**Background**

Technical schools teach palletizing: picking boxes from one place and stacking them in another. Full-size robots are too large and too dangerous for a classroom bench. We need a desktop four-axis servo palletizing arm that learners can watch, program and drive into mistakes. It is delivered assembled, without gripper or controller.

**Goals**

- Carry 50 g, gripper included, at full reach.
- Reach at least 270 mm from the base axis.
- At 200 mm from the base axis, bring the tool face to any height from 50 to 200 mm above the bench.
- Keep the tool face level everywhere in the working range.
- Swing the arm, and turn the tool, through at least 160° each.
- Survive being blocked: a motion held against an obstacle at full drive must not break or bend any part.

**Constraints**

- Volume: 300 a year.
- Height: never above 330 mm in any working position, so that it runs inside our bench guard.
- Nothing may swing more than 140 mm behind the base axis.
- Mass: 0.9 kg at most, so that one hand can carry it.
- Control: the school's controller has four 50 Hz servo outputs with three-way plugs at 2.54 mm pitch. Its supply gives 6 V and 3 A in steady running.
- Bench: four screws in 4 mm holes on a 59 mm square.
- Tools: existing gripper plates are held by M3 screws, spaced at 45° on a 22 mm circle. At least four must be usable.
- Environment: dry classroom at room temperature, with short lessons and frequent handling.
- Maker: a small workshop that routes plastic sheet and turns small parts. No moulds or press tools will be made, and assembly is by hand.

The designer's answer:

**Four outputs, and a tool that must stay level**

The tool needs three directions of travel and a turn about the vertical. That uses all four outputs, so no motor is left to level the tool. The linkage has to do it.

I start with two links, a 140 mm lower arm and a 150 mm forearm, on a shoulder 108.5 mm above the bench and 8 mm ahead of the base axis. The tool axis lies 23 mm ahead of the wrist. With the lower arm 59° forward and the forearm level, reach is 8 + 140 sin 59° + 150 + 23 = 301 mm.

The obvious place for the forearm servo is the elbow. There it adds 55 g at the end of the lower arm, and the shoulder has to hold the whole reach. At the shoulder that is 88 g of load and wrist at 270 mm, 49 g of forearm at about 160 mm, the servo at 120 mm and the lower arm itself: 0.23 + 0.08 + 0.065 + 0.04 = 0.415 N m, before any levelling links. A standard 55 g servo stalls at 1.27 N m, and I allow a third of that steadily, 0.42 N m. Nothing would be left over.

So both servos sit at the shoulder, facing each other across the arm. The right one turns a 50 mm crank, and a 140 mm push link copies the crank's angle to the forearm's tail. The forearm now keeps its angle when the lower arm moves, and its weight acts on the shoulder servo as if it hung at the elbow:

- Shoulder: 181 g of load, wrist, forearm and links at 120 mm, plus 68 g of lower arm at about 60 mm, is 0.25 N m.
- Forearm drive: 88 g at 150 mm plus the forearm's own weight is about 0.15 N m.

Both are well inside 0.42 N m. The link masses are estimates.

Two more parallelograms level the tool. A rear link ties a fixed ear on the left cheek to a bell crank on the elbow, and a top link passes the bell crank's attitude to the wrist. Their eyes are placed so that neither comes within 30° of a dead point: the rear one works from 32° to 122°, the top one from 36° to 126°.

The push link does come close to its dead point when the arm folds. The controller therefore keeps the crank no more than 42° ahead of the lower arm, counted from the parked position, which leaves 21°. The arm comes without a controller, so the school has still to confirm that its own can hold this limit, the working ranges and the trimmed zeros; if it can't, a limiting board must be added. If one of the two is blocked and the other runs on, a lobe on the right arm plate meets the crank pin at 18°, the tightest fold.

**What a stalled servo does**

At that fold, a stalled servo pulls or pushes the push link with 1.27 / (0.050 × sin 18°) = 82 N. The link runs between the forearm plates, 17.5 mm from the nearer crank bearing, so the crank pin sees 1,435 N mm. An M3 screw, with a 2.4 mm core, would reach about 1,060 MPa and bend. I turn the pin in one piece from stainless 303 hexagon bar with a 4 mm journal: 230 MPa, against a yield of 400. Its two F694ZZ bearings sit 6 mm apart, so the nearer one takes 82 × 23.5 / 6 = 320 N. It is rated at about 345 N, which is a thin margin.

Each shoulder axis has a stop 3° behind its working range. One is a long M3 screw in the left cheek, met by a finger on the drive disc. The other is a long lug screw of the right servo, met by the crank. The crank's is worse: 44 N at 9.1 mm on a 2.4 mm core is 300 MPa, which a class 12.9 screw bears easily. The controller trims each zero at its stop.

The lobe on the arm plate takes 1.27 / 0.050 = 25 N from the crank pin. A hollow fitted to the pin spreads that over some 10 mm² of PVC, about 3 MPa. With the tool caught from above and the arm leaning back, as worked out under blocked motion, it takes up to (62 × 0.113 − 1.27) / 0.050 = 115 N, about 12 MPa.

**A turret that doesn't hang on its servo**

At full reach the arm tips the turret with about 0.44 N m. Through the base servo's spline, any play there would be multiplied out to 300 mm. Instead the turret runs on a fixed neck head in two thin ball bearings, 30 × 42 × 7 below and 30 × 37 × 4 above. They are 19.4 mm apart, so each takes about 23 N. The lower one locates and the upper one slides.

The servo stands in the deck and turns with it. Its horn carries two dogs in a slot of the neck head and can float 1 mm each way, so height errors don't load the servo. The dogs have 0.04 mm of play at 7 mm radius. That is up to 1.7 mm at the tool. The brief gives no accuracy, so this stays open until the school says what its stacking needs; less play takes closer-fitting dogs.

The base servo only has to accelerate. With about 0.01 kg m² at full stretch, 0.42 N m brings it to 460°/s in some 0.2 s.

**Plates that creep**

At 300 a year with no moulds, the structure is flat plates. Aluminium would nearly double their mass. I choose rigid PVC: 3 mm for arms, cheeks and levelling links, 5 mm for the drive disc, 9 mm for the flange, 8 and 12 mm for foot, crank and drum. It must be routed, since laser cutting releases harmful fumes. Inside corners therefore carry a cutter radius. Sheet thickness varies, so the crank, jaws, flange, deck and two upper drum rings are faced to size. The push link alone is aluminium, routed from 3 mm sheet in shallow passes. Neck and neck head are turned from PVC rod.

PVC creeps under pressure. Screws that clamp it are tightened to keep it below 15 MPa, with a thread locker suited to plastics. Where a pivot has to be drawn tight, turned aluminium bushes and brass spacers carry the force past the plate. At the elbow, one M4 screw clamps a stack of metal alone. The link bearings are pressed in and also shut in, by a flange on one side and a plate, second bearing or wide washer on the other.

A 4 mm stainless shaft, pressed into the crank, runs in both lower arm plates. It puts the two shoulder servos on one line and centres the right one before its lugs are tightened.

**Tool end and leads**

A 9 g micro servo hangs shaft down between two jaws and carries the flange on its horn. A separate flange bearing would add mass where it counts most, and the load is 50 g.

The wrist lead runs between the forearm plates and plugs into an extension inside the lower arm. The shoulder leads pass through slots in the cheeks. All four are tied at the rear of the deck and hang to the bench.

**Putting it together**

Drum, neck head and base servo are built up first, then set on the neck and foot and screwed from below. The left cheek follows with its servo, disc and arm plate. Bell crank, forearm, push link and wrist are stacked from left to right, each spacer going onto a pin already there. The right arm plate closes the stack, the right cheek brings the crank, and the outer links go on last. The price is service: the base servo lifts out only after the arm is off.

**Check against the brief**

- Load, 50 g at full reach: met on torque, to be tested on the micro servo's plastic gears.
- Reach: met, 301 mm.
- Heights at 200 mm radius: met. At 50 mm the lower arm leans 43° forward and the forearm points 61° down; the top is 228 mm.
- Level tool: not shown yet. The linkage keeps it level on paper; sag and play have to be worked out and tested.
- Swing and tool turn: met, 180° each.
- Blocked motion: not met yet, and to be tested once changed. The stop screws hold on paper, though the 3 mm PVC cheeks that carry them have still to be worked out. The crank pin holds against one stalled servo, down to the 18° fold. The controller limits commands only, though: without the lobe on the arm plate, a blocked lower arm would let the crank run on until its pin met the arm's edge at 11.3°. By then the load would be 130 N, the pin would stand at 362 MPa, and its nearer bearing would take 509 N against a rated 345. The lobe ends that at 18°, 3° past the last command. Through it, however, the shoulder servo can add its torque to the crank's: if the tool is caught from above at that fold while both servos drive back, the push link is pulled with 2 × 82 = 164 N when the lower arm is upright, and with more when it leans back, since the elbow then presses the lobe onto the pin as well. At 31° of lean the wrist is 150 cos 41° = 113 mm ahead of the elbow, but only 113 − 140 sin 31° = 41 mm ahead of the shoulder. The tool then presses with 2 × 1.27 / 0.041 = 62 N, and the link is pulled with 62 × 113 / (50 × sin 18°) = 453 N. The crank pin would stand at about 1,260 MPa against a yield of 400, and its nearer bearing would take about 1,770 N. The M3 tail pin carries the same pull. All three have still to be worked out for that load. The push link, 7 × 3 mm in section, is pressed with up to 82 N when the forearm is driven down onto an obstacle. Hinged, a PVC one would bow at π² × 3,000 × 15.75 / 140² = 24 N, and clamped at 95 N at best; the aluminium one holds π² × 69,000 × 15.75 / 140² = 547 N hinged. The levelling links are PVC and may bow when the tool jams; their load has still to be worked out. The crank bearing and the micro servo's plastic gears are doubtful too. The model below has neither stronger pins and crank bearing nor stiffer levelling links, and no arm may be released until both are settled.
- Height: met, 305 mm at the forearm's tail, with the lower arm 5° forward and the forearm 74° down.
- Behind the axis: met, 123 mm at 31° of lean.
- Mass: met by estimate. I carry 660 g; the parts added singly come nearer 750 g, still under the 900 g allowed. To be weighed.
- Control and current: met, four three-way plugs at 2.54 mm, and 3 × 0.8 + 0.2 = 2.6 A. All four stalled draw 8.2 A, so I pack four marked extension leads with the arm, each with its own resettable fuse: three hold 1.1 A, and the micro servo's holds 0.25 A. On a stall they may take half a minute to open. Whether the motors bear the heat that long is to be tested; if not, the fuses must trip sooner.
- Bench holes: met, four of 4 mm on a 59 mm square.
- Tool screws: met, six M3 at multiples of 45° on the 22 mm circle. The flange is 9 mm thick, so that the two horn screws threaded into it end 0.2 mm above its face and a flat gripper plate seats. Under a 4 mm flange they would stand 4.8 mm below the face, and existing plates have no relief there.
- Classroom: dry air at room temperature suits PVC and zinc-plated steel. Wear of leads and PVC threads under frequent handling is to be tested.

There is no brake. Without power, only gear friction holds the arm. Whether it bears the 0.25 N m of full reach must be tested before release; if it doesn't, the lower arm needs a balance spring, which the model lacks.

design.py (build123d, millimetres) builds the pieces and their assembly, and ends with product, the parts list, where each made piece names the folder of its shop programs. Its other words: bodies: what moves as one, the first standing still; joins: how the copies of a body hold; joints: a tree, each at 0 in the pose drawn; stops: copies that meet at the end of a range; loops: pins that close a linkage; cables: drawn only; order: each copy with the way it comes from, and how far; show: about six seconds of the product at work; stands: false if it is held, hung or bolted down; mounted: what a wall, door or bench holds; in_place: wound, tied or threaded where it sits; yearly: how many are made in a year; spec: the ratings, loads, sizes and flows of such a product; turn: leaves its place by turning; drives: what moves each axis; tools: tool points with their payload. Part 1 of 3:

FILE: design.py
"""Four-axis desktop palletizing arm: PVC plates cut from sheet, three standard servos and one micro servo.

The arm points to -y and +x is its left. Plates are drawn flat, with their left face up.
"""
import math

from build123d import *


UP = (Align.CENTER, Align.CENTER, Align.MIN)
DOWN = (Align.CENTER, Align.CENTER, Align.MAX)


def turned(point, angle):
    return Vector(point).rotate(Axis.Z, angle)


def polar(centre, radius, angle):
    return tuple(Vector(centre) + turned((radius, 0), angle))[:2]


def eye(centre, radius, start, end):
    """The step of a rim that runs round an eye, anticlockwise from one angle to the other."""
    return (*polar(centre, radius, (start + end) / 2), *polar(centre, radius, end))


# ---------------------------------------------------------------- pose, degrees
FOOT_TURN = 5  # the foot against the turret
LEAN = 28.5  # the lower arm, back from upright
RISE = 1.5  # the forearm, above level
LEAN_BACK = 31  # as far as the controller takes it
STOP_MARGIN = 3  # from the end of a range to its stop
LEAN_STOP = LEAN_BACK + STOP_MARGIN
TRAVEL = 90  # of each shoulder servo
SWING = 90  # of the base and the flange, each way

# ---------------------------------------------------------------- linkage
SHOULDER = Vector(-8, 108.5)  # y, z
ARM_LENGTH = 140
FOREARM_LENGTH = 150
CRANK_LENGTH = 50
REAR_EYE = Vector(35, 17.5)  # cheek ear from the shoulder, and bell crank from the elbow
FRONT_EYE = Vector(-28.5, 24.5)  # bell crank from the elbow, and wrist horn from the wrist
ARM_PLANE = 4  # x of the arm's middle
ORIGIN = (0, 0)

# ---------------------------------------------------------------- sheet, holes and fits
THIN, MEDIUM, THICK = 3, 8, 12
MEDIUM_SHEET, THICK_SHEET = 10, 12.7  # faced to MEDIUM and THICK where the thickness sets a bearing or a spline
CORNER, BLEND = 1.5, 3.2  # inside corners, tight and easy
LEAD_IN = 0.3
PRESS, BASE_PRESS, SHAFT_PRESS = 0.03, 0.08, 0.04  # in reamed or bored PVC, at 1% of strain or less
PILOT_PLAY, CLOSE_PLAY, BEARING_SLIP = 0.1, 0.05, 0.01
M2_5_CLEAR, M4_CLEAR = 2.7, 4.5
M3_CLOSE = 3.05  # holes that carry a pivot, a dowel or a driving screw
M3_SNUG, M4_SNUG = 3.2, 4.2  # holes that locate a plate
M2_5, M3, M4, M3_CORE, M4_CORE = 2.5, 3, 4, 2.5, 3.3  # tapped holes

# ---------------------------------------------------------------- bought parts
F683 = {"bore": 3, "outer": 7, "width": 3, "flange": 8.1, "lip": 0.8, "race": 4.3, "shield": 6}
F684 = {"bore": 4, "outer": 9, "width": 4, "flange": 10.3, "lip": 1, "race": 5.6, "shield": 7.7}
F694 = {"bore": 4, "outer": 11, "width": 4, "flange": 12.5, "lip": 1, "race": 6.4, "shield": 9.4}  # larger than the link bearings, to bear a stalled servo
MR84 = {"bore": 4, "outer": 8, "width": 3, "lip": 0, "race": 5, "shield": 6.9}
BASE_BEARING = {"bore": 30, "outer": 42, "width": 7, "lip": 0, "race": 34.2, "shield": 38, "press": BASE_PRESS}  # 6806
STEADY_BEARING = {"bore": 30, "outer": 37, "width": 4, "lip": 0, "race": 32, "shield": 35, "press": BASE_PRESS}  # 6706
CAP_HEAD = {3: (5.5, 3, 2.5), 4: (7, 4, 3)}  # ISO 4762: across, high, key
PAN_HEAD = {2: (4, 1.6), 2.5: (5, 2.1), 3: (5.6, 2.4)}  # ISO 7045: across, high
BUTTON_HEAD = (5.7, 1.65, 2)  # ISO 7380 M3: across, high, key
NUT = {3: (5.5, 2.4), 4: (7, 3.2)}  # ISO 4032: flats, high
SQUARE_NUT = (7, 3.2)  # DIN 557 M4: flats, high
E_CLIP = (3.2, 7, 0.6, 2.7)  # DIN 6799: groove, across, thick, opening
WASHER = {3: (3.2, 7, 0.5)}  # ISO 7089: bore, across, thick
LOCK_NUT = {3: 4, 4: 5}  # ISO 10511: high over the insert
SHIM = (3.05, 5, 0.5)  # keeps a nut, head or link off a bearing's outer ring
KEEPER = (3.2, 9, 0.8)  # ISO 7093, wider than the seat: with the flange it shuts a single bearing in
STANDOFF_FLATS = 4.7
DOWEL_D, DOWEL_LENGTH = 3, 28  # ISO 2338, shut in at both ends

# Standard servo: z = 0 is the face of the lugs that bears on the plate, the long end is at +x
SERVO_LENGTH, SERVO_WIDTH, SERVO_NOSE = 40.7, 19.7, 10.2
SERVO_MIDDLE = SERVO_LENGTH / 2 - SERVO_NOSE
SERVO_BOTTOM, SERVO_TOP, SERVO_BOSS, SERVO_SPLINE_END = -29.3, 7.5, 9.1, 13
SERVO_LUGS, SERVO_LUG_WIDTH, SERVO_LUG, SERVO_PITCH = 54.5, 18.5, 2.5, (49.5, 10)
SERVO_LID, SERVO_LEAD_Z, SERVO_GROMMET = 4, -22.5, (3.5, 7, 4.5)
SERVO_BEVEL, SERVO_NOSE_BEVEL, SERVO_PANEL = 1, 2, (33, 15, 0.15)  # of the lid, and the sunk panel on each side
SERVO_WINDOW = (41, 20.3)
SERVO_HOLES = [(SERVO_MIDDLE + i * SERVO_PITCH[0] / 2, j * SERVO_PITCH[1] / 2) for i in (-1, 1) for j in (-1, 1)]
SERVO_LID_SCREWS = [(SERVO_MIDDLE + i * 36.4 / 2, j * 15.4 / 2) for i in (-1, 1) for j in (-1, 1)]
SERVO_TILT = -21
SPLINE = (5.9, 25)  # diameter, teeth
OUTPUT_SUNK, OUTPUT_THREAD = 3, 6
LID_SCREW_SUNK, LID_SCREW_LENGTH = 0.8, 20
HORN_D, HORN_DISC, HORN_HUB, HORN_HEIGHT, HORN_WEB, HORN_CIRCLE = 20, 2.5, 9, 4.5, 1, 7
HORN_FACE, HORN_POCKET_D = SERVO_SPLINE_END + HORN_WEB, HORN_D + PILOT_PLAY
HORN_HOLES = [(HORN_CIRCLE, 0), (0, HORN_CIRCLE), (-HORN_CIRCLE, 0), (0, -HORN_CIRCLE)]

# Micro servo, laid out in the same way
MICRO_LENGTH, MICRO_WIDTH, MICRO_NOSE = 23, 12.2, 6.1
MICRO_MIDDLE = MICRO_LENGTH / 2 - MICRO_NOSE
MICRO_BOTTOM, MICRO_TOP, MICRO_BOSS, MICRO_SPLINE_END = -18.4, 4.3, 8.3, 11.3
MICRO_LUGS, MICRO_LUG_WIDTH, MICRO_LUG, MICRO_HOLE_PITCH = 32.3, 11.8, 2.5, 27.8
MICRO_LID, MICRO_LEAD_Z = 4.5, -14.4
MICRO_LID_SCREWS = [(MICRO_MIDDLE + i * 19.6 / 2, j * 8.8 / 2) for i in (-1, 1) for j in (-1, 1)]
MICRO_SCREW_D, MICRO_SCREW_LENGTH, MICRO_SCREW_HEAD = 1.2, 20, (2.2, 0.7)
MICRO_SPLINE, MICRO_THREAD = (4.8, 21), 5
MICRO_HORN_HUB, MICRO_HORN_TIP, MICRO_HORN_REACH = 7, 3.8, 15.5
MICRO_HORN_ARM, MICRO_HORN_HEIGHT = 1.5, 3.6
MICRO_HORN_FACE = MICRO_SPLINE_END + HORN_WEB

WIRE = 1.3
PLUG = (8, 2.6, 14)  # three ways at 2.54
PLUG_PITCH, PIN, PLUG_KEY = 2.54, 0.64, 0.7  # two bevelled edges key it
SOCKET, SOCKET_DEPTH = (10.4, 4, 20), 9
TIE_WIDTH, TIE_STRAP, TIE_BEND, TIE_HEAD = 2.5, 0.9, 1.5, (3.5, 4.5, 4.5)

# ---------------------------------------------------------------- foot and neck
FOOT_HALF, FOOT_EAR, FOOT_BULGE, FOOT_CORNER = 35, 18.5, 32.5, BLEND
FOOT_TAIL_RADIUS, FOOT_TAIL_HALF = 62, 30
FOOT_NOTCH = [(30, 35), (23.5, 38), (FOOT_TAIL_HALF, 44)]  # between the rear ear and the tail
BENCH_PITCH, BENCH_HOLE = 59, 4
FOOT_POCKET_Y, FOOT_POCKET, FOOT_POCKET_CORNER = 38, (40, 36, 5), 10  # lightens the tail from below
NECK_D, NECK_BORE = 35, 7
NECK_PILOT_D, NECK_PILOT, NECK_RECESS = 11, 3, 2
JOURNAL_D, STEADY_JOURNAL_D = BASE_BEARING["bore"] + SHAFT_PRESS, STEADY_BEARING["bore"] - BEARING_SLIP  # the lower bearing locates, the upper one floats
FOOT_BORE, NECK_RECESS_D = NECK_PILOT_D + PILOT_PLAY, JOURNAL_D + PILOT_PLAY
NECK_SCREW_CIRCLE, COUNTERBORE_D, COUNTERBORE = 11, 7.5, 4.5
NECK_SCREWS = [Vector(NECK_SCREW_CIRCLE, 0).rotate(Axis.Z, 45 + 90 * k) for k in range(4)]
NECK_DOWEL_AT, NECK_DOWEL_Z, NECK_DOWEL_PLAY = Vector(0, -NECK_SCREW_CIRCLE), 3, 0.5  # it clocks foot, neck and neck head
HEAD_D, HEAD_ENTRY, HEAD_THREAD, HEAD_CORE = 34, 1.5, 12, 15
STEADY_FLOAT = 0.5  # between the upper bearing and the collar under it
HORN_FLOAT = 1  # the base horn slides in the neck head, so that no error of height loads the servo
DOG_D, DOG_LENGTH, DOG_SLOT_DEPTH = 5.96, 7, 12  # two dogs on that horn drive in a slot
DOG_SLOT = (21, 6)
DOGS = HORN_HOLES[::2]

# ---------------------------------------------------------------- drum and deck
DRUM_D, DRUM_SCREW_CIRCLE, LOBE_RADIUS, LOBE_BLEND = 57, 27, 5, 3.5
DRUM_SCREWS = [Vector(DRUM_SCREW_CIRCLE, 0).rotate(Axis.Z, 30 + 120 * k) for k in range(3)]
DRUM_BORE, DRUM_RECESS = 38.5, 1
DRUM_RECESS_D, DRUM_SEAT = BASE_BEARING["outer"] + PILOT_PLAY, BASE_BEARING["width"] - DRUM_RECESS
DOWELS = [Vector(25, 0).rotate(Axis.Z, angle) for angle in (0, 180)]
DOWEL_SEAT, DOWEL_HOLE = DOWEL_D - PRESS, 5  # in the bearing ring, and depth in the deck
STEADY_BORE, STEADY_SEAT = 35.5, STEADY_BEARING["width"] + PILOT_PLAY
DECK_HALF, DECK_NOSE, DECK_SIDE = 31, 32.5, (-14, 28)
DECK_TAIL, DECK_TAIL_HALF = 48, 14
HORN_ROOM = 1.5  # under the deck, which turns over the fixed horn and neck head
TIE_HOLE_Y, TIE_HOLE = 43.5, 4
CHEEK_SCREWS_Y = (-8, 22)
CHEEK_BUSH, CHEEK_BUSH_LENGTH = {"outer": 6, "collar": 9}, 6  # washer and hollow dowel in one, which locates the cheek on the deck
CHEEK_BUSH_HOLE, CHEEK_BUSH_DEPTH = CHEEK_BUSH["outer"] + CLOSE_PLAY, CHEEK_BUSH_LENGTH - THIN + 0.5  # in the deck
NUT_FACE, NUT_SLOT_PLAY, CHEEK_HOLE_DEPTH = 25, 0.2, 14
NUT_SLOT_CORNER, NUT_RELIEF_D, NUT_RELIEF_IN = 1.3, 1.9, 0.65  # round behind the nut, drilled out at its seat
NUT_SLOT = (SQUARE_NUT[1] + NUT_SLOT_CORNER, SQUARE_NUT[0] + NUT_SLOT_PLAY)
NUT_SEATS = [(side, y) for side in (-1, 1) for y in CHEEK_SCREWS_Y]
NUT_RELIEFS = [Vector(side * (NUT_FACE - NUT_RELIEF_IN), y + k * (NUT_SLOT[1] / 2 - NUT_RELIEF_IN)) for side, y in NUT_SEATS for k in (-1, 1)]

DRUM_Z = 20
BEARING_RING_Z = DRUM_Z + MEDIUM
SPACER_RING_Z = BEARING_RING_Z + THICK
DECK_Z = SPACER_RING_Z + THICK
DECK_TOP = DECK_Z + THICK
CHEEK_SCREW_Z = DECK_Z + THICK / 2
BASE_BEARING_Z = BEARING_RING_Z - DRUM_RECESS
NECK_HEIGHT = BASE_BEARING_Z - MEDIUM
HEAD_Z = BASE_BEARING_Z - HEAD_ENTRY
HEAD_JOURNAL = HEAD_ENTRY + BASE_BEARING["width"]
HEAD_HEIGHT = DECK_Z - HEAD_Z
HORN_RECESS = HORN_FACE - THICK + HORN_FLOAT
HEAD_DOWEL_HOLE = NECK_DOWEL_Z + DOWEL_LENGTH + NECK_DOWEL_PLAY - HEAD_Z
STEADY_BEARING_TOP = DECK_Z - STEADY_SEAT + STEADY_BEARING["width"]
HEAD_COLLAR = STEADY_BEARING_TOP - STEADY_BEARING["width"] - STEADY_FLOAT - HEAD_Z - HEAD_JOURNAL
NUT_SLOT_DEPTH = (THICK + NUT_SLOT[1]) / 2

# ---------------------------------------------------------------- cheeks, from the shoulder axis
# A rim is a start point, then the end of each line, or a point on each arc and its end.
CHEEK_HEAD, CHEEK_EAR, CHEEK_CORNER = 20, 8, 3
CHEEK_BOTTOM = DECK_Z - SHOULDER.Y
CHEEK_FRONT = [(-17, -8), (-13, -26, -6.5, -45), (-6.5, CHEEK_BOTTOM), (36, CHEEK_BOTTOM)]
LEFT_CHEEK_RIM = [*CHEEK_FRONT, (36.5, -25, 40.5, 14), (35, 25), (19, 23, 2, 19)]
RIGHT_CHEEK_RIM = [*CHEEK_FRONT, (37, -33, 39, -12), (38, 0), (14, 12.5)]
RIGHT_CHEEK_LOBE = (35.5, -7.5)
LEAD_SLOT_AT, LEAD_SLOT = Vector(28.5, -32.5), (10, 3.5)
STOP_SCREW_AT = Vector(-6, -35)
CHEEK_BUSHES = [Vector(y, CHEEK_SCREW_Z) - SHOULDER for y in CHEEK_SCREWS_Y]

# ---------------------------------------------------------------- lower arm, from the shoulder axis, +y to the elbow
ARM_GAP = 22
HUB_RADIUS, ARM_NOSE, ARM_TOP = 19, 14, 10.5
ARM_END = (0, ARM_LENGTH)
ARM_BACK = [(7, 76, ARM_TOP, 126), polar(ARM_END, ARM_TOP, 0), eye(ARM_END, ARM_TOP, 0, 168)]
ARM_BELLY = (-18.5, 76)
LEFT_ARM_RIM = [polar(ORIGIN, HUB_RADIUS, 50), *ARM_BACK, (*ARM_BELLY, *polar(ORIGIN, HUB_RADIUS, 162)), eye(ORIGIN, HUB_RADIUS, 162, 410)]
RIGHT_ARM_RIM = [polar(ORIGIN, ARM_NOSE, 10), *ARM_BACK, (*ARM_BELLY, -18, 9), polar(ORIGIN, ARM_NOSE, 200), eye(ORIGIN, ARM_NOSE, 200, 370)]
ARM_WINDOW = [(0, 56.5), (0, 83.5), (-10.5, 83.5), (-11.5, 70, -11.5, 56.5)]
ARM_WINDOW_CORNER = 2.5
ARM_STANDOFFS = [Vector(-4.5, 30.5), Vector(-4.5, 100)]
DISC_THICK, DISC_BORE = 5, 7
FINGER_REACH, FINGER_WIDTH, FINGER_BLEND = 37.5, 9, 6
FINGER_ANGLE = math.degrees(math.atan2(STOP_SCREW_AT.Y, STOP_SCREW_AT.X) + math.asin((FINGER_WIDTH + M3) / 2 / STOP_SCREW_AT.length)) + LEAN_STOP

# ---------------------------------------------------------------- crank and shaft
CRANK_X, CRANK_EYE, CRANK_NECK, CRANK_THROAT = -22, 8, 7, (17, 4)
CRANK_SCREW_ROOM, CRANK_SCREW_ROOM_D = 2, 6.5  # for the head of the horn's centre screw
SHAFT_D, SHAFT_LENGTH = F684["bore"] - BEARING_SLIP, 35.5  # it slides in its bearings
SHAFT_HOLE, SHAFT_COLLAR = SHAFT_D - SHAFT_PRESS, (6, 1.5)  # it is pressed in up to its collar
CRANK_PIN_D, CRANK_PIN_WAIST = F694["bore"] - BEARING_SLIP, 4
CRANK_PIN_TAIL, CRANK_PIN_PLAY, CLIP_PLAY = 2, 0.1, 0.05  # beyond its bearings, and end play of pin and clip
CRANK_PIN_STUD, CRANK_PIN_THREAD = 7, 5.5
# A lobe on the right arm plate stops the crank pin at the tightest fold, in a hollow that fits the pin.
FOLD_STOP, FOLD_LOBE, FOLD_SEAT = 18, 8, 1  # degrees between crank and lower arm, the lobe's radius, the hollow's depth
FOLD_PIN_AT = polar(ORIGIN, CRANK_LENGTH, 90 - FOLD_STOP)
FOLD_LOBE_AT = polar(FOLD_PIN_AT, FOLD_LOBE + CRANK_PIN_WAIST / 2 - FOLD_SEAT, 180 - FOLD_STOP)

# ---------------------------------------------------------------- forearm, from the elbow, -x to the wrist
FOREARM_GAP = 10
FOREARM_NOSE, FOREARM_BOSS, FOREARM_TAIL = 8.5, 11.5, 9
NOSE_AT, TAIL_AT = (-FOREARM_LENGTH, 0), (CRANK_LENGTH, 0)
FOREARM_RIM = [polar(NOSE_AT, FOREARM_NOSE, 276), (-42, 2.5), (-25.5, 1, *polar(ORIGIN, FOREARM_BOSS, 230)), eye(ORIGIN, FOREARM_BOSS, 230, 315),
               (26, -2, *polar(TAIL_AT, FOREARM_TAIL, 245)), eye(TAIL_AT, FOREARM_TAIL, 245, 448), (38.5, 10, 27, 13.5), (19.5, 20.5), (10, 25, 0, 26.5),
               (-76, 21, *polar(NOSE_AT, FOREARM_NOSE, 104)), eye(NOSE_AT, FOREARM_NOSE, 104, 276)]
FOREARM_SLOTS = [((-79.5, 9.5), 19.5), ((-16.5, 15.5), 25)]  # middle, length
FOREARM_SLOT_WIDTH, FOREARM_SLOT_TILT = 6, 5
FOREARM_STANDOFFS = [Vector(-108, 5), Vector(22, 9.5)]

# ---------------------------------------------------------------- bell crank and links
BELL_HUB, BELL_FRONT, BELL_REAR = 11, 9, 7.5
BELL_RIM = [(-30.5, 18), (-7, -2.5), (7, -1), (36, 12.5), (35.5, 24), (-27, 32.5)]
BELL_WINDOW, BELL_WINDOW_CORNER = [(-24, 21.5), (-0.5, 4), (29, 17)], 0.8
LINK_WIDTH, LINK_EYE, LINK_BLEND = 7, 6, 14
REAR_LINK_EYE, REAR_LINK_SET = 8, 3  # its bar is set back to clear the lower arm
REAR_LINK_RIM = [polar(ORIGIN, REAR_LINK_EYE, -6), (REAR_LINK_SET + LINK_WIDTH, 16), (REAR_LINK_SET + LINK_WIDTH, 118), polar(ARM_END, LINK_EYE, 9),
                 eye(ARM_END, LINK_EYE, 9, 235), (REAR_LINK_SET, 120), (REAR_LINK_SET, 20), (1.5, 13, *polar(ORIGIN, REAR_LINK_EYE, 110)),
                 eye(ORIGIN, REAR_LINK_EYE, 110, 354)]

# ---------------------------------------------------------------- wrist, from its pivot, -x forward
WRIST_EYE, WRIST_HORN_EYE, WRIST_TOE = 8.5, 7.5, 4.5
WRIST_SCREW_PITCH, JAW_AT = 29, Vector(-28.5, -6.5)
WRIST_SCREWS = [JAW_AT + Vector(k * WRIST_SCREW_PITCH / 2, 0) for k in (-1, 1)]
WRIST_SOLE = [polar(WRIST_SCREWS[0], WRIST_TOE, 60), eye(WRIST_SCREWS[0], WRIST_TOE, 60, 235), (-40.5, -12.5), (-15, -12.5), polar(ORIGIN, WRIST_EYE, 285),
              eye(ORIGIN, WRIST_EYE, 285, 495)]
WRIST_HORN_RIM = [*WRIST_SOLE, (-18, 3), polar(FRONT_EYE, WRIST_HORN_EYE, 10), eye(FRONT_EYE, WRIST_HORN_EYE, 10, 215), (-33, 11, -32.5, -4), (-39, -4)]
WRIST_PLAIN_RIM = [*WRIST_SOLE, (-15.5, 3.5), (-30, -4), (-39, -4)]
WRIST_STANDOFF = 12
JAW_WEB, JAW_DEPTH, JAW_END, JAW_SOLE = 4, 8.5, 17, 13.5
JAW_LEDGE = STANDOFF_FLATS / 2 + MICRO_LUG  # below the standoffs, which hold the servo's lugs on it
JAW_RECESS, JAW_PLAY = (MICRO_WIDTH - WRIST_STANDOFF) / 2, 0.1
FLANGE_D, FLANGE_THICK, FLANGE_SLOT = 32, 9, 2.3  # faced from the 10 mm sheet; the horn screws end inside it, so that a flat tool seats
FLANGE_SCREW_PITCH, FLANGE_BORE = 15, 5
# A tool is screwed on from below, into six M3 threads: no head or nut lies under the servo, whose gear hump leaves 1.7 for a screw's tip.
FLANGE_HOLES = [Vector(11, 0).rotate(Axis.Z, angle) for angle in (45, 90, 135, 225, 270, 315)]

# ---------------------------------------------------------------- spacers
SLEEVE_D, SLEEVE_BORE = {3: 5, 4: 6}, {3: 3.1, 4: 4.1}  # they bear on the inner rings only
ELBOW_SPACER, PIVOT_SPACER, SHORT_SPACER = 2, 2.8, 1.5
# A bush is pressed into its plate up to its collar, and takes the pin's clamping force past the PVC.
ELBOW_BUSH = {"outer": SLEEVE_D[M4], "collar": 8}
PIVOT_BUSH = {"outer": F683["outer"], "collar": 9}
EAR_BUSH = {"outer": SLEEVE_D[M3], "collar": 7}
BUSH_COLLAR, WASHER_COLLAR = 1, 0.8
EAR_RECESS_D = 9.5  # sinks the flange of the rear link's bearing, which then lies flush

# ---------------------------------------------------------------- x of each plate's right face
LEFT_CHEEK_X, RIGHT_CHEEK_X = DECK_HALF, -DECK_HALF - THIN
CHEEK_FACE = DECK_HALF + THIN
HORN_X = CHEEK_FACE - HORN_FACE
LEFT_ARM_X, RIGHT_ARM_X = ARM_PLANE + ARM_GAP / 2, ARM_PLANE - ARM_GAP / 2 - THIN
DISC_X = LEFT_ARM_X + THIN
LEFT_FOREARM_X, RIGHT_FOREARM_X = ARM_PLANE + FOREARM_GAP / 2, ARM_PLANE - FOREARM_GAP / 2 - THIN
WRIST_GAP = WRIST_STANDOFF + 2 * JAW_WEB
LEFT_WRIST_X, RIGHT_WRIST_X = ARM_PLANE + WRIST_GAP / 2, ARM_PLANE - WRIST_GAP / 2 - THIN
BELL_X = DISC_X + ELBOW_SPACER
TOP_LINK_X = BELL_X + THIN + F683["lip"] + SHIM[2]  # it runs square to its pivots
REAR_LINK_X = TOP_LINK_X + THIN
HORN_SPACER = TOP_LINK_X - THIN - (LEFT_WRIST_X + THIN + F683["lip"])
SUNK = F683["width"] - F683["lip"]  # how far a small bearing reaches into its plate
PUSH_LINK_X = RIGHT_FOREARM_X + SUNK + PIVOT_SPACER
DISC_POCKET = DISC_X + DISC_THICK - HORN_X
CRANK_POCKET = -HORN_X - CRANK_X
SHAFT_X = -HORN_X + CRANK_SCREW_ROOM
SHAFT_SEAT = CRANK_X + MEDIUM - SHAFT_X
CRANK_JOURNAL = CRANK_PIN_TAIL + MEDIUM + 2 * F694["lip"]
CRANK_PIN_X = CRANK_X - F694["lip"] - CRANK_PIN_TAIL
CRANK_PIN_SHOULDER = PUSH_LINK_X - CRANK_PIN_X
CLIP_GROOVE = (CRANK_PIN_TAIL - CRANK_PIN_PLAY - E_CLIP[2] - CLIP_PLAY, CRANK_PIN_TAIL - CRANK_PIN_PLAY)  # from, to
EAR_BUSH_LENGTH = CHEEK_FACE - REAR_LINK_X - THIN

# ---------------------------------------------------------------- y and z of the pivots
ELBOW = SHOULDER + turned(ARM_END, -LEAN)
WRIST = ELBOW + turned(NOSE_AT, -RISE)
CRANK_PIN = SHOULDER + turned(TAIL_AT, -RISE)
TAIL_PIN = ELBOW + turned(TAIL_AT, -RISE)
MICRO_Y = WRIST.X + JAW_AT.X + MICRO_MIDDLE
MICRO_Z = WRIST.Y + JAW_AT.Y - JAW_LEDGE
FLANGE_Z = MICRO_Z - MICRO_HORN_FACE + FLANGE_SLOT - FLANGE_THICK

# The crank's lower edge lands on the long lug screw of the right servo.
CRANK_TAPER = math.degrees(math.asin((HUB_RADIUS - CRANK_NECK) / CRANK_LENGTH))
CRANK_STOP_AT = turned(SERVO_HOLES[2], SERVO_TILT)
RISE_STOP = CRANK_TAPER - 90 + math.degrees(math.acos((HUB_RADIUS + M3 / 2) / CRANK_STOP_AT.length) - math.atan2(CRANK_STOP_AT.Y, CRANK_STOP_AT.X))


# ================================================================ sketching aids
def trace(rim):
    """Draws a rim, closed, in the line that is being built."""
    here = rim[0]
    for step in rim[1:]:
        if len(step) == 2:
            Line(here, step)
        else:
            ThreePointArc(here, step[:2], step[2:])
        here = step[-2:]
    if math.dist(here, rim[0]) > 1e-6:
        Line(here, rim[0])


def corners(sketch, inside=True):
    """The sharp corners of a sketch's outline: the inside ones, which a cutter leaves round, or the outside ones."""
    face, found = sketch.face(), []
    for vertex in face.outer_wire().vertices():
        at = Vector(vertex)
        ways = [edge % 0 if (edge @ 0 - at).length < 1e-4 else -(edge % 1) for edge in face.edges()
                if not edge.is_closed and min((edge @ end - at).length for end in (0, 1)) < 1e-4]
        if len(ways) == 2 and ways[0].get_angle(ways[1]) < 179:
            if face.is_inside(at + (ways[0] + ways[1]).normalized() * 0.1) != inside:
                found.append(vertex)
    return found


def seat(bearing):
    """The bore that a bearing or a bush is pressed into."""
    return bearing["outer"] - bearing.get("press", PRESS)


def bearing_seat(bearing, *entries):
    """A press seat for a bearing or a bush through a thin plate, at the current locations, with a lead-in on the "left" or "right" face."""
    radius = seat(bearing) / 2
    Cylinder(radius, THIN, align=UP, mode=Mode.SUBTRACT)
    if "right" in entries:
        Cone(radius + LEAD_IN, radius, LEAD_IN, align=UP, mode=Mode.SUBTRACT)
    if "left" in entries:
        with Locations((0, 0, THIN)):
            Cone(radius, radius + LEAD_IN, LEAD_IN, align=DOWN, mode=Mode.SUBTRACT)


def rims(part, diameter, z):
    """The round edges of that diameter at that height."""
    return [edge for edge in part.edges().filter_by(GeomType.CIRCLE) if abs(edge.radius - diameter / 2) < 1e-3 and abs(edge.arc_center.Z - z) < 1e-3]


def horn_holes():
    """For the four screws of a horn: two opposite ones fit their holes, so that they clock the piece and drive it in shear."""
    for holes, d in ((HORN_HOLES[::2], M3_CLOSE), (HORN_HOLES[1::2], M3_SNUG)):
        with Locations(*holes):
            Hole(d / 2)


def window_rims(part, z, count=1):
    """The edges of the largest openings in the face at that height."""
    face = max((face for face in part.faces().filter_by(Plane.XY) if abs(face.center().Z - z) < 1e-3), key=lambda face: face.area)
    return [edge for wire in sorted(face.inner_wires(), key=lambda wire: -wire.length)[:count] for edge in wire.edges()]


# ================================================================ base
def make_foot():
    slope = FOOT_HALF - FOOT_EAR  # the ears run in to the bulges at 45 degrees
    ear = [(0, slope), (FOOT_EAR, FOOT_HALF), (FOOT_HALF, FOOT_HALF), (FOOT_HALF, FOOT_EAR), (slope, 0)]
    tail_y = math.sqrt(FOOT_TAIL_RADIUS ** 2 - FOOT_TAIL_HALF ** 2)
    side = [*[(x, -y) for x, y in ear], (FOOT_HALF, FOOT_EAR), (FOOT_HALF, FOOT_HALF), *FOOT_NOTCH]
    with BuildPart() as foot:
        with BuildSketch() as plan:
            with BuildLine():
                trace([*side, (FOOT_TAIL_HALF, tail_y), (0, FOOT_TAIL_RADIUS, -FOOT_TAIL_HALF, tail_y), *[(-x, y) for x, y in side[:0:-1]]])
            make_face()
            Circle(FOOT_BULGE)
            fillet(corners(plan), FOOT_CORNER)
            fillet([v for v in corners(plan, inside=False) if v.Y < tail_y - 1], FOOT_CORNER)
        extrude(amount=MEDIUM)
        with Locations((0, 0, MEDIUM)):
            with GridLocations(BENCH_PITCH, BENCH_PITCH, 2, 2):
                Hole(BENCH_HOLE / 2)
            Hole(FOOT_BORE / 2)
            with Locations(NECK_DOWEL_AT):
                Hole(M3_CLOSE / 2, MEDIUM - NECK_DOWEL_Z)
        chamfer(rims(foot, FOOT_BORE, MEDIUM) + rims(foot, M3_CLOSE, MEDIUM), LEAD_IN)
        with BuildSketch():
            with Locations((0, FOOT_POCKET_Y)):
                RectangleRounded(*FOOT_POCKET[:2], FOOT_POCKET_CORNER)
        extrude(amount=FOOT_POCKET[2], mode=Mode.SUBTRACT)
        with Locations(Plane.XY.rotated((180, 0, 0))), Locations(*NECK_SCREWS):
            CounterBoreHole(M4_CLEAR / 2, COUNTERBORE_D / 2, COUNTERBORE)
    return foot.part


def make_neck():
    with BuildPart() as neck:
        Cylinder(NECK_D / 2, NECK_HEIGHT, align=UP)
        Cylinder(NECK_PILOT_D / 2, NECK_PILOT, align=DOWN)  # centres it in the foot
        with Locations((0, 0, NECK_HEIGHT)):
            CounterBoreHole(NECK_BORE / 2, NECK_RECESS_D / 2, NECK_RECESS)  # takes the end of the journal
            with Locations(*NECK_SCREWS):
                Hole(M4_CLEAR / 2)
            with Locations(NECK_DOWEL_AT):
                Hole(M3_CLOSE / 2)
        chamfer(rims(neck, NECK_PILOT_D, -NECK_PILOT) + rims(neck, NECK_RECESS_D, NECK_HEIGHT), LEAD_IN)
    return neck.part


def make_neck_head():
    """Carries the turret in two bearings. It centres the base servo's horn and takes its torque, but leaves it free to slide."""
    with BuildPart() as head:
        Cylinder(STEADY_JOURNAL_D / 2, HEAD_HEIGHT, align=UP)  # sliding seat for a 6706 bearing
        Cylinder(JOURNAL_D / 2, HEAD_JOURNAL, align=UP)  # press seat for a 6806 bearing
        with Locations((0, 0, HEAD_JOURNAL)):
            Cylinder(HEAD_D / 2, HEAD_COLLAR, align=UP)
        with Locations((0, 0, HEAD_HEIGHT)):
            CounterBoreHole(NECK_BORE / 2, HORN_POCKET_D / 2, HORN_RECESS)
        with Locations(NECK_DOWEL_AT):
            Cylinder(M3_CLOSE / 2, HEAD_DOWEL_HOLE, align=UP, mode=Mode.SUBTRACT)
        chamfer(rims(head, JOURNAL_D, 0) + rims(head, M3_CLOSE, 0) + rims(head, STEADY_JOURNAL_D, HEAD_HEIGHT) + rims(head, HORN_POCKET_D, HEAD_HEIGHT), LEAD_IN)
        with BuildSketch(Plane.XY.offset(HEAD_HEIGHT)):
            SlotOverall(*DOG_SLOT, rotation=90)
        extrude(amount=-DOG_SLOT_DEPTH, mode=Mode.SUBTRACT)
        with Locations(*NECK_SCREWS):
            Cylinder(M4 / 2, HEAD_THREAD, align=UP, mode=Mode.SUBTRACT)
            Cylinder(M4_CORE / 2, HEAD_CORE, align=UP, mode=Mode.SUBTRACT)
    return head.part


def make_drive_dog():
    with BuildPart() as dog:
        Cylinder(DOG_D / 2, DOG_LENGTH, align=UP)
        chamfer(rims(dog, DOG_D, DOG_LENGTH), LEAD_IN)
        Hole(M3_CLOSE / 2)
    return dog.part


def drum_outline(bore=DRUM_BORE):
    with BuildSketch() as plan:
        Circle(DRUM_D / 2)
        with Locations(*DRUM_SCREWS):
            Circle(LOBE_RADIUS)
        fillet(corners(plan), LOBE_BLEND)
        Circle(bore / 2, mode=Mode.SUBTRACT)
    return plan.sketch


def make_bottom_ring():
    with BuildPart() as ring:
        extrude(drum_outline(), amount=MEDIUM)
        with Locations((0, 0, MEDIUM)):
            Hole(DRUM_RECESS_D / 2, DRUM_RECESS)  # centres it on the bearing
            with Locations(*DRUM_SCREWS):
                Hole(M4 / 2)
        chamfer(rims(ring, DRUM_RECESS_D, MEDIUM), LEAD_IN)
    return ring.part


def make_bearing_ring():
    with BuildPart() as ring:
        extrude(drum_outline(), amount=THICK)
        Cylinder(seat(BASE_BEARING) / 2, DRUM_SEAT, align=UP, mode=Mode.SUBTRACT)  # seat for a 6806 bearing
        chamfer(rims(ring, seat(BASE_BEARING), 0), LEAD_IN)
        with Locations(*DRUM_SCREWS):
            Hole(M4_SNUG / 2)
        with Locations(*DOWELS):
            Hole(DOWEL_SEAT / 2)  # the dowels are pressed through, until they stand on the bottom ring
        chamfer(rims(ring, DOWEL_SEAT, THICK), LEAD_IN)
    return ring.part


def make_spacer_ring():
    with BuildPart() as ring:
        extrude(drum_outline(STEADY_BORE), amount=THICK)
        with Locations((0, 0, THICK)):
            Hole(seat(STEADY_BEARING) / 2, STEADY_SEAT)  # seat for a 6706 bearing, which the deck shuts in
        with Locations(*DRUM_SCREWS):
            Hole(M4_SNUG / 2)
        with Locations(*DOWELS):
            Hole(M3_CLOSE / 2)
        chamfer(rims(ring, seat(STEADY_BEARING), THICK), LEAD_IN)
    return ring.part


def nut_slots():
    with BuildSketch() as slots:
        with Locations(*[(side * (NUT_FACE - NUT_SLOT[0] / 2), y) for side, y in NUT_SEATS]):
            RectangleRounded(*NUT_SLOT, NUT_SLOT_CORNER)
    return slots.sketch


def make_deck():
    front, back = DECK_SIDE
    with BuildPart() as deck:
        with BuildSketch():
            with BuildLine():
                trace([(-DECK_HALF, front), (0, -DECK_NOSE, DECK_HALF, front), (DECK_HALF, back), (DECK_TAIL_HALF, DECK_TAIL),
                       (-DECK_TAIL_HALF, DECK_TAIL), (-DECK_HALF, back)])
            make_face()
            with Locations((0, SERVO_MIDDLE)):
                RectangleRounded(*SERVO_WINDOW, CORNER, rotation=90, mode=Mode.SUBTRACT)  # window for a standard servo
        extrude(amount=THICK)
        chamfer(window_rims(deck, THICK), LEAD_IN)
        with Locations(*[(y, x) for x, y in SERVO_HOLES]):
            Hole(M3 / 2)
        with Locations(*DRUM_SCREWS):
            Hole(M4_SNUG / 2)
        with Locations((0, TIE_HOLE_Y)):
            Hole(TIE_HOLE / 2)
        with Locations(*DOWELS):
            Cylinder(M3_CLOSE / 2, DOWEL_HOLE, align=UP, mode=Mode.SUBTRACT)
        chamfer(rims(deck, M3_CLOSE, 0), LEAD_IN)
        Cylinder(STEADY_BORE / 2, HORN_ROOM, align=UP, mode=Mode.SUBTRACT)
        with BuildSketch(Plane.XY.offset(THICK)):  # slots for DIN 557 M4 square nuts
            add(nut_slots())
            with Locations(*NUT_RELIEFS):
                Circle(NUT_RELIEF_D / 2)
        extrude(amount=-NUT_SLOT_DEPTH, mode=Mode.SUBTRACT)
        with Locations(*[Plane((side * DECK_HALF, y, THICK / 2), z_dir=(side, 0, 0)) for side, y in NUT_SEATS]):
            CounterBoreHole(M4_SNUG / 2, CHEEK_BUSH_HOLE / 2, CHEEK_BUSH_DEPTH, CHEEK_HOLE_DEPTH)
            Cone(CHEEK_BUSH_HOLE / 2, CHEEK_BUSH_HOLE / 2 + LEAD_IN, LEAD_IN, align=DOWN, mode=Mode.SUBTRACT)
    return deck.part


# ================================================================ turret
def cheek_outline(rim, ear_at):
    with BuildSketch() as plan:
        with BuildLine():
            trace(rim)
        make_face()
        fillet(plan.vertices().group_by(Axis.Y)[0], CHEEK_CORNER)
        Circle(CHEEK_HEAD)
        with Locations(ear_at):
            Circle(CHEEK_EAR)
        fillet(corners(plan), BLEND)
        with Locations(Rot(Z=SERVO_TILT)):  # window and lug holes for a standard servo
            with Locations((SERVO_MIDDLE, 0)):
                RectangleRounded(*SERVO_WINDOW, CORNER, mode=Mode.SUBTRACT)
            with Locations(*SERVO_HOLES):
                Circle(M3_SNUG / 2, mode=Mode.SUBTRACT)
        with Locations(LEAD_SLOT_AT):  # a servo plug passes through it
            RectangleRounded(*LEAD_SLOT, CORNER, mode=Mode.SUBTRACT)
    return plan.sketch


def make_left_cheek():
    with BuildPart() as cheek:
        extrude(cheek_outline(LEFT_CHEEK_RIM, REAR_EYE), amount=THIN)
        chamfer(window_rims(cheek, THIN, 2), LEAD_IN)
        with Locations(STOP_SCREW_AT):
            Hole(M3_CLOSE / 2)
        with Locations(REAR_EYE):
            bearing_seat(EAR_BUSH, "left")
        with Locations(*CHEEK_BUSHES):
            bearing_seat(CHEEK_BUSH, "left")
    return cheek.part


def make_right_cheek():
    with BuildPart() as cheek:
        extrude(cheek_outline(RIGHT_CHEEK_RIM, RIGHT_CHEEK_LOBE), amount=THIN)
        chamfer(window_rims(cheek, 0, 2), LEAD_IN)
        with Locations(*CHEEK_BUSHES):
            bearing_seat(CHEEK_BUSH, "right")
    return cheek.part


# ================================================================ lower arm
def arm_outline(rim, *lobes):
    with BuildSketch() as window:
        with BuildLine():
            trace(ARM_WINDOW)
        make_face()
        fillet(window.vertices(), ARM_WINDOW_CORNER)
    with BuildSketch() as plan:
        with BuildLine():
            trace(rim)
        make_face()
        for at in lobes:
            with Locations(at):
                Circle(FOLD_LOBE)
        fillet(corners(plan), BLEND)
        add(window.sketch, mode=Mode.SUBTRACT)
        with Locations(*ARM_STANDOFFS):
            Circle(M3_SNUG / 2, mode=Mode.SUBTRACT)
    return plan.sketch


def make_left_arm_plate():
    with BuildPart() as plate:
        extrude(arm_outline(LEFT_ARM_RIM), amount=THIN)
        bearing_seat(MR84, "right")  # the drive disc and the washers of its screws shut the bearing in
        horn_holes()
        with Locations(ARM_END):
            bearing_seat(ELBOW_BUSH, "right")
    return plate.part


def make_right_arm_plate():
    with BuildPart() as plate:
        extrude(arm_outline(RIGHT_ARM_RIM, FOLD_LOBE_AT), amount=THIN)
        with Locations(FOLD_PIN_AT):
            Hole((CRANK_PIN_WAIST + CLOSE_PLAY) / 2)  # only its edge cuts the lobe, as a seat for the crank pin
        bearing_seat(F684, "right")
        with Locations(ARM_END):
            bearing_seat(ELBOW_BUSH, "left")
    return plate.part


def make_drive_disc():
    """Joins the left servo's horn to the lower arm; its finger meets the stop screw."""
    with BuildPart() as disc:
        with BuildSketch() as plan:
            Circle(HUB_RADIUS)
            with Locations(turned((FINGER_REACH / 2, 0), FINGER_ANGLE)):
                SlotCenterToCenter(FINGER_REACH, FINGER_WIDTH, rotation=FINGER_ANGLE)
            fillet(corners(plan), FINGER_BLEND)
        extrude(amount=DISC_THICK)
        with Locations((0, 0, DISC_THICK)):
            CounterBoreHole(DISC_BORE / 2, HORN_POCKET_D / 2, DISC_POCKET)  # pocket for the horn
        horn_holes()
        chamfer(rims(disc, HORN_POCKET_D, DISC_THICK), LEAD_IN)
    return disc.part


# ================================================================ forearm drive
def make_crank():
    lower = CRANK_TAPER - 90  # where its lower edge leaves the hub
    with BuildPart() as crank:
        with BuildSketch() as plan:
            Circle(HUB_RADIUS)
            with Locations(TAIL_AT):
                Circle(CRANK_EYE)
            Polygon(polar(ORIGIN, HUB_RADIUS, lower), polar(TAIL_AT, CRANK_NECK, lower), polar(TAIL_AT, CRANK_EYE, 97), CRANK_THROAT, align=None)
            fillet(corners(plan), BLEND)
        extrude(amount=MEDIUM)
        Cylinder(HORN_POCKET_D / 2, CRANK_POCKET, align=UP, mode=Mode.SUBTRACT)  # pocket for the horn
        Cylinder(CRANK_SCREW_ROOM_D / 2, CRANK_POCKET + CRANK_SCREW_ROOM, align=UP, mode=Mode.SUBTRACT)
        Hole(SHAFT_HOLE / 2)
        horn_holes()
        with Locations(TAIL_AT):
            Hole(seat(F694) / 2)  # seat for two F694ZZ bearings
        chamfer(rims(crank, HORN_POCKET_D, 0) + rims(crank, seat(F694), 0) + rims(crank, seat(F694), MEDIUM) + rims(crank, SHAFT_HOLE, MEDIUM), LEAD_IN)
    return crank.part


def make_shoulder_shaft():
    with BuildPart() as shaft:
        Cylinder(SHAFT_D / 2, SHAFT_LENGTH, align=UP)
        chamfer(shaft.edges().filter_by(GeomType.CIRCLE), LEAD_IN)
        with Locations((0, 0, SHAFT_SEAT)):
            Cylinder(SHAFT_COLLAR[0] / 2, SHAFT_COLLAR[1], align=UP)
    return shaft.part


def make_crank_pin():
    """Of cold-drawn hexagon bar, which yields at 400 MPa. A stalled servo pulls the push link with up to 82 N:
    that is 230 MPa in the journal, and 320 N on the nearer bearing, which is rated at 345 N.
    Through the fold stop both shoulder servos can pull the link with about 450 N, which neither pin nor bearing bears yet."""
    flats, high = NUT[M3]
    with BuildPart() as pin:
        Cylinder(CRANK_PIN_D / 2, CRANK_JOURNAL, align=UP)
        with Locations((0, 0, CRANK_JOURNAL)):
            Cylinder(CRANK_PIN_WAIST / 2, CRANK_PIN_SHOULDER - CRANK_JOURNAL, align=UP)
        with Locations((0, 0, CRANK_PIN_SHOULDER)):
            Cylinder(M3 / 2, CRANK_PIN_STUD, align=UP)
        chamfer(rims(pin, CRANK_PIN_D, 0) + rims(pin, M3, CRANK_PIN_SHOULDER + CRANK_PIN_STUD), LEAD_IN)
        with BuildSketch(*[Plane.XY.offset(z) for z in (CRANK_JOURNAL, CRANK_PIN_SHOULDER - high)]):
            RegularPolygon(flats / 2, 6, major_radius=False)
        extrude(amount=high)
        with BuildSketch(Plane.XY.offset(CLIP_GROOVE[0])):  # groove for a DIN 6799 3.2 clip
            Circle(CRANK_PIN_D)
            Circle(E_CLIP[0] / 2, mode=Mode.SUBTRACT)
        extrude(amount=CLIP_GROOVE[1] - CLIP_GROOVE[0], mode=Mode.SUBTRACT)
    return pin.part


def make_forearm_plate():
    with BuildPart() as plate:
        with BuildSketch() as plan:
            with BuildLine():
                trace(FOREARM_RIM)
            make_face()
            fillet(corners(plan), BLEND)
            for middle, length in FOREARM_SLOTS:
                with Locations(middle):
                    SlotOverall(length, FOREARM_SLOT_WIDTH, rotation=FOREARM_SLOT_TILT, mode=Mode.SUBTRACT)
        extrude(amount=THIN)
        bearing_seat(F684, "left", "right")  # one plate serves both sides
        with Locations(TAIL_AT):
            bearing_seat(F683, "left", "right")
        with Locations(NOSE_AT):
            bearing_seat(PIVOT_BUSH, "left", "right")
        with Locations(*FOREARM_STANDOFFS):
            Hole(M3_SNUG / 2)
    return plate.part


# ================================================================ links
def make_bell_crank():
    with BuildSketch() as window:
        Polygon(*BELL_WINDOW, align=None)
        Circle(BELL_HUB, mode=Mode.SUBTRACT)
        fillet(window.vertices(), BELL_WINDOW_CORNER)
    with BuildPart() as bell:
        with BuildSketch() as plan:
            Polygon(*BELL_RIM, align=None)
            for centre, radius in (((0, 0), BELL_HUB), (FRONT_EYE, BELL_FRONT), (REAR_EYE, BELL_REAR)):
                with Locations(centre):
                    Circle(radius)
            fillet(corners(plan), CORNER)
            add(window.sketch, mode=Mode.SUBTRACT)
        extrude(amount=THIN)
        bearing_seat(F684, "left")
        with Locations(FRONT_EYE, REAR_EYE):
            bearing_seat(F683, "left")
    return bell.part


def link_outline(length):
    with BuildSketch() as plan:
        Rectangle(length, LINK_WIDTH, align=(Align.MIN, Align.CENTER))
        with Locations((0, 0), (length, 0)):
            Circle(LINK_EYE)
        fillet(corners(plan), LINK_BLEND)
        with Locations((0, 0), (length, 0)):
            Circle(M3_CLOSE / 2, mode=Mode.SUBTRACT)
    return plan.sketch


def make_push_link():
    with BuildPart() as link:
        extrude(link_outline(ARM_LENGTH), amount=THIN)
    return link.part


def make_top_link():
    with BuildPart() as link:
        extrude(link_outline(FOREARM_LENGTH), amount=THIN)
    return link.part


def make_rear_link():
    with BuildPart() as link:
        with BuildSketch() as plan:
            with BuildLine():
                trace(REAR_LINK_RIM)
            make_face()
            fillet(corners(plan), BLEND)
        extrude(amount=THIN)
        Cylinder(EAR_RECESS_D / 2, F683["lip"], align=UP, mode=Mode.SUBTRACT)
        with Locations((0, 0, F683["lip"])):
            bearing_seat(F683, "right")
        with Locations(ARM_END):
            Hole(M3_CLOSE / 2)
    return link.part


def make_link_spacer():
    with BuildPart() as spacer:
        Cylinder(LINK_EYE, THIN, align=UP)
        Hole(M3_SNUG / 2)
    return spacer.part


def sleeve_section(thread):
    with BuildSketch() as ring:
        Circle(SLEEVE_D[thread] / 2)
        Circle(SLEEVE_BORE[thread] / 2, mode=Mode.SUBTRACT)
    return ring.sketch


def make_pivot_spacer():
    with BuildPart() as spacer:
        extrude(sleeve_section(M3), amount=PIVOT_SPACER)
    return spacer.part


def make_short_spacer():
    with BuildPart() as spacer:
        extrude(sleeve_section(M3), amount=SHORT_SPACER)
    return spacer.part


def make_horn_spacer():
    with BuildPart() as spacer:
        extrude(sleeve_section(M3), amount=HORN_SPACER)
    return spacer.part


def make_elbow_spacer():
    with BuildPart() as spacer:
        extrude(sleeve_section(M4), amount=ELBOW_SPACER)
    return spacer.part


def make_elbow_sleeve():
    with BuildPart() as sleeve:
        extrude(sleeve_section(M4), amount=FOREARM_GAP)
    return sleeve.part


def bush_body(bush, length, collar):
    """The part that is pressed in, under z = 0, and the collar above it."""
    radius = bush["outer"] / 2
    Cylinder(radius, length - LEAD_IN, align=DOWN)
    with Locations((0, 0, -length)):
        Cone(radius - LEAD_IN, radius, LEAD_IN, align=UP)
    Cylinder(bush["collar"] / 2, collar, align=UP)


def make_elbow_bush():
    with BuildPart() as bush:
        bush_body(ELBOW_BUSH, THIN, BUSH_COLLAR)
        Cylinder(SLEEVE_D[M4] / 2, ELBOW_SPACER, align=UP)
        Hole(SLEEVE_BORE[M4] / 2)
    return bush.part


def make_pivot_bush():
    with BuildPart() as bush:
        bush_body(PIVOT_BUSH, THIN, BUSH_COLLAR)
        Cylinder(SLEEVE_D[M3] / 2, PIVOT_SPACER, align=UP)
        Hole(SLEEVE_BORE[M3] / 2)
    return bush.part


def make_cheek_bush():
    with BuildPart() as bush:
        bush_body(CHEEK_BUSH, CHEEK_BUSH_LENGTH, WASHER_COLLAR)
        Hole(SLEEVE_BORE[M4] / 2)
    return bush.part


def make_ear_bush():
    with BuildPart() as bush:
        bush_body(EAR_BUSH, EAR_BUSH_LENGTH, WASHER_COLLAR)
        Hole(SLEEVE_BORE[M3] / 2)
    return bush.part


# ================================================================ wrist
def wrist_outline(rim):
    with BuildSketch() as plan:
        with BuildLine():
            trace(rim)
        make_face()
        fillet(corners(plan), BLEND)
        with Locations(*WRIST_SCREWS):
            Circle(M3_SNUG / 2, mode=Mode.SUBTRACT)
    return plan.sketch


def make_left_wrist_plate():
    with BuildPart() as plate:
        extrude(wrist_outline(WRIST_HORN_RIM), amount=THIN)
        with Locations((0, 0), FRONT_EYE):
            bearing_seat(F683, "left")
    return plate.part


def make_right_wrist_plate():
    with BuildPart() as plate:
        extrude(wrist_outline(WRIST_PLAIN_RIM), amount=THIN)
        bearing_seat(F683, "right")
    return plate.part

def make_servo_jaw():
    """One of the two that grip the micro servo: its lugs lie on the ledges, under the standoffs."""
    top, knee = STANDOFF_FLATS / 2, -JAW_LEDGE - 1
    with BuildPart() as jaw:
        with BuildSketch() as plan:
            Polygon((-JAW_END, top), (-JAW_END, knee), (-JAW_SOLE, -JAW_DEPTH), (JAW_SOLE, -JAW_DEPTH), (JAW_END, knee), (JAW_END, top), align=None)
            with GridLocations(WRIST_SCREW_PITCH, 0, 2, 1):
                Circle(WRIST_TOE)
            fillet(corners(plan), CORNER)
        extrude(amount=MEDIUM)
        with Locations((0, -JAW_LEDGE, JAW_WEB)):
            Box(3 * JAW_END, 2 * JAW_DEPTH, MEDIUM, align=(Align.CENTER, Align.MIN, Align.MIN), mode=Mode.SUBTRACT)
        with Locations((0, 0, JAW_WEB - JAW_RECESS)):  # bed for a 23 x 12.2 micro servo
            Box(MICRO_LENGTH + 2 * JAW_PLAY, 3 * JAW_DEPTH, MEDIUM, align=UP, mode=Mode.SUBTRACT)
        with GridLocations(WRIST_SCREW_PITCH, 0, 2, 1):
            Hole(M3_SNUG / 2)
    return jaw.part


def horn_taper(reach, play):
    """The corners of the micro servo's two-armed horn, out to that reach."""
    root = MICRO_HORN_HUB / 2 + play
    tip = root - (MICRO_HORN_HUB - MICRO_HORN_TIP) / 2 * reach / MICRO_HORN_REACH
    hub = MICRO_HORN_HUB / 4
    return [(-reach, -tip), (-hub, -root), (hub, -root), (reach, -tip), (reach, tip), (hub, root), (-hub, root), (-reach, tip)]


def make_tool_flange():
    with BuildPart() as flange:
        Cylinder(FLANGE_D / 2, FLANGE_THICK, align=UP)
        with BuildSketch(Plane.XY.offset(FLANGE_THICK)):  # the horn lies in this slot and drives the flange
            Polygon(*horn_taper(FLANGE_D / 2 + 1, PILOT_PLAY), align=None)
        extrude(amount=-FLANGE_SLOT, mode=Mode.SUBTRACT)
        Hole(FLANGE_BORE / 2)
        with GridLocations(FLANGE_SCREW_PITCH, 0, 2, 1):
            Hole(M2_5 / 2)
        with Locations(*FLANGE_HOLES):
            Hole(M3 / 2)
    return flange.part


# ================================================================ servos, bought
def spline_teeth(size, play=0):
    diameter, teeth = size
    return [turned((diameter / 2 + play - 0.25 * (k % 2), 0), 180 * k / teeth) for k in range(2 * teeth)]


def seams(length, width, middle, heights):
    """The joints between a servo's gear cap, body and lid."""
    for z in heights:
        with BuildSketch(Plane.XY.offset(z), mode=Mode.PRIVATE) as seam:
            with Locations((middle, 0)):
                Rectangle(length + 1, width + 1)
                RectangleRounded(length - 0.4, width - 0.4, 1.4, mode=Mode.SUBTRACT)
        extrude(seam.sketch, amount=0.25, mode=Mode.SUBTRACT)


def make_servo_case():
    with BuildPart() as case:
        with BuildSketch(Plane.XY.offset(SERVO_BOTTOM)):
            with Locations((SERVO_MIDDLE, 0)):
                RectangleRounded(SERVO_LENGTH, SERVO_WIDTH, CORNER)
        extrude(amount=SERVO_TOP - SERVO_BOTTOM)
        chamfer(case.edges().group_by(Axis.Z)[0], SERVO_BEVEL)
        with Locations((-SERVO_NOSE, 0, SERVO_BOTTOM)):
            Box(SERVO_NOSE_BEVEL * math.sqrt(2), 2 * SERVO_WIDTH, SERVO_NOSE_BEVEL * math.sqrt(2), rotation=(0, 45, 0), mode=Mode.SUBTRACT)
        with BuildSketch(*[Plane((SERVO_MIDDLE, k * SERVO_WIDTH / 2, SERVO_BOTTOM / 2), x_dir=(1, 0, 0), z_dir=(0, k, 0)) for k in (-1, 1)]):
            RectangleRounded(*SERVO_PANEL[:2], 1)
        extrude(amount=-SERVO_PANEL[2], mode=Mode.SUBTRACT)
        seams(SERVO_LENGTH, SERVO_WIDTH, SERVO_MIDDLE, (SERVO_BOTTOM + SERVO_LID, -SERVO_LUG - 2))
        with BuildSketch():
            with Locations((SERVO_MIDDLE, 0)):
                RectangleRounded(SERVO_LUGS, SERVO_LUG_WIDTH, 1)
            for x, y in SERVO_HOLES:
                with Locations((x, y)):
                    Circle(4.4 / 2, mode=Mode.SUBTRACT)
                with Locations((x + math.copysign(2, x), y)):
                    Rectangle(4, 2.4, mode=Mode.SUBTRACT)
        extrude(amount=-SERVO_LUG)
        with BuildSketch(Plane.XY.offset(SERVO_TOP)):  # collar and gear hump
            Circle(13 / 2)
            with Locations((8, 0)):
                Circle(10 / 2)
        extrude(amount=SERVO_BOSS - SERVO_TOP)
        with Locations((0, 0, SERVO_BOSS)):
            Hole(SPLINE[0] / 2 + 0.05, OUTPUT_SUNK)
        with BuildSketch(Plane.YZ.offset(-SERVO_NOSE)):  # grommet
            with Locations((0, SERVO_LEAD_Z)):
                RectangleRounded(*SERVO_GROMMET[1:], CORNER)
        extrude(amount=-SERVO_GROMMET[0])
        with Locations(*[(x, y, SERVO_BOTTOM) for x, y in SERVO_LID_SCREWS]):
            Cylinder(4.6 / 2, LID_SCREW_SUNK, align=UP, mode=Mode.SUBTRACT)
            Cylinder(2 / 2, LID_SCREW_SUNK + LID_SCREW_LENGTH, align=UP, mode=Mode.SUBTRACT)
    return case.part


def make_servo_lid_screw():
    with BuildPart() as screw:
        Cylinder(3.5 / 2, 1.4, align=UP)
        fillet(screw.edges().sort_by(Axis.Z)[-1], 0.7)
        Cylinder(2 / 2, LID_SCREW_LENGTH, align=DOWN)
        with Locations((0, 0, 1.4)):
            for angle in (0, 90):
                Box(2, 0.5, 0.8, rotation=(0, 0, angle), align=DOWN, mode=Mode.SUBTRACT)
    return screw.part


def make_servo_output():
    with BuildPart() as output:
        with Locations((0, 0, SERVO_BOSS)):
            Cylinder(SPLINE[0] / 2, OUTPUT_SUNK, align=DOWN)
        with BuildSketch(Plane.XY.offset(SERVO_BOSS)):
            Polygon(*spline_teeth(SPLINE), align=None)
        extrude(amount=SERVO_SPLINE_END - SERVO_BOSS)
        with Locations((0, 0, SERVO_SPLINE_END)):
            Hole(M3 / 2, OUTPUT_THREAD)
    return output.part


def make_servo_horn():
    with BuildPart() as horn:
        with Locations((0, 0, HORN_FACE)):
            Cylinder(HORN_D / 2, HORN_DISC, align=DOWN)
            Cylinder(HORN_HUB / 2, HORN_HEIGHT, align=DOWN)
        with BuildSketch(Plane.XY.offset(SERVO_SPLINE_END)):
            Polygon(*spline_teeth(SPLINE, 0.02), align=None)
        extrude(amount=-HORN_HEIGHT, mode=Mode.SUBTRACT)
        Hole(M3_SNUG / 2)
        with Locations(*HORN_HOLES):
            Hole(M3 / 2)
    return horn.part
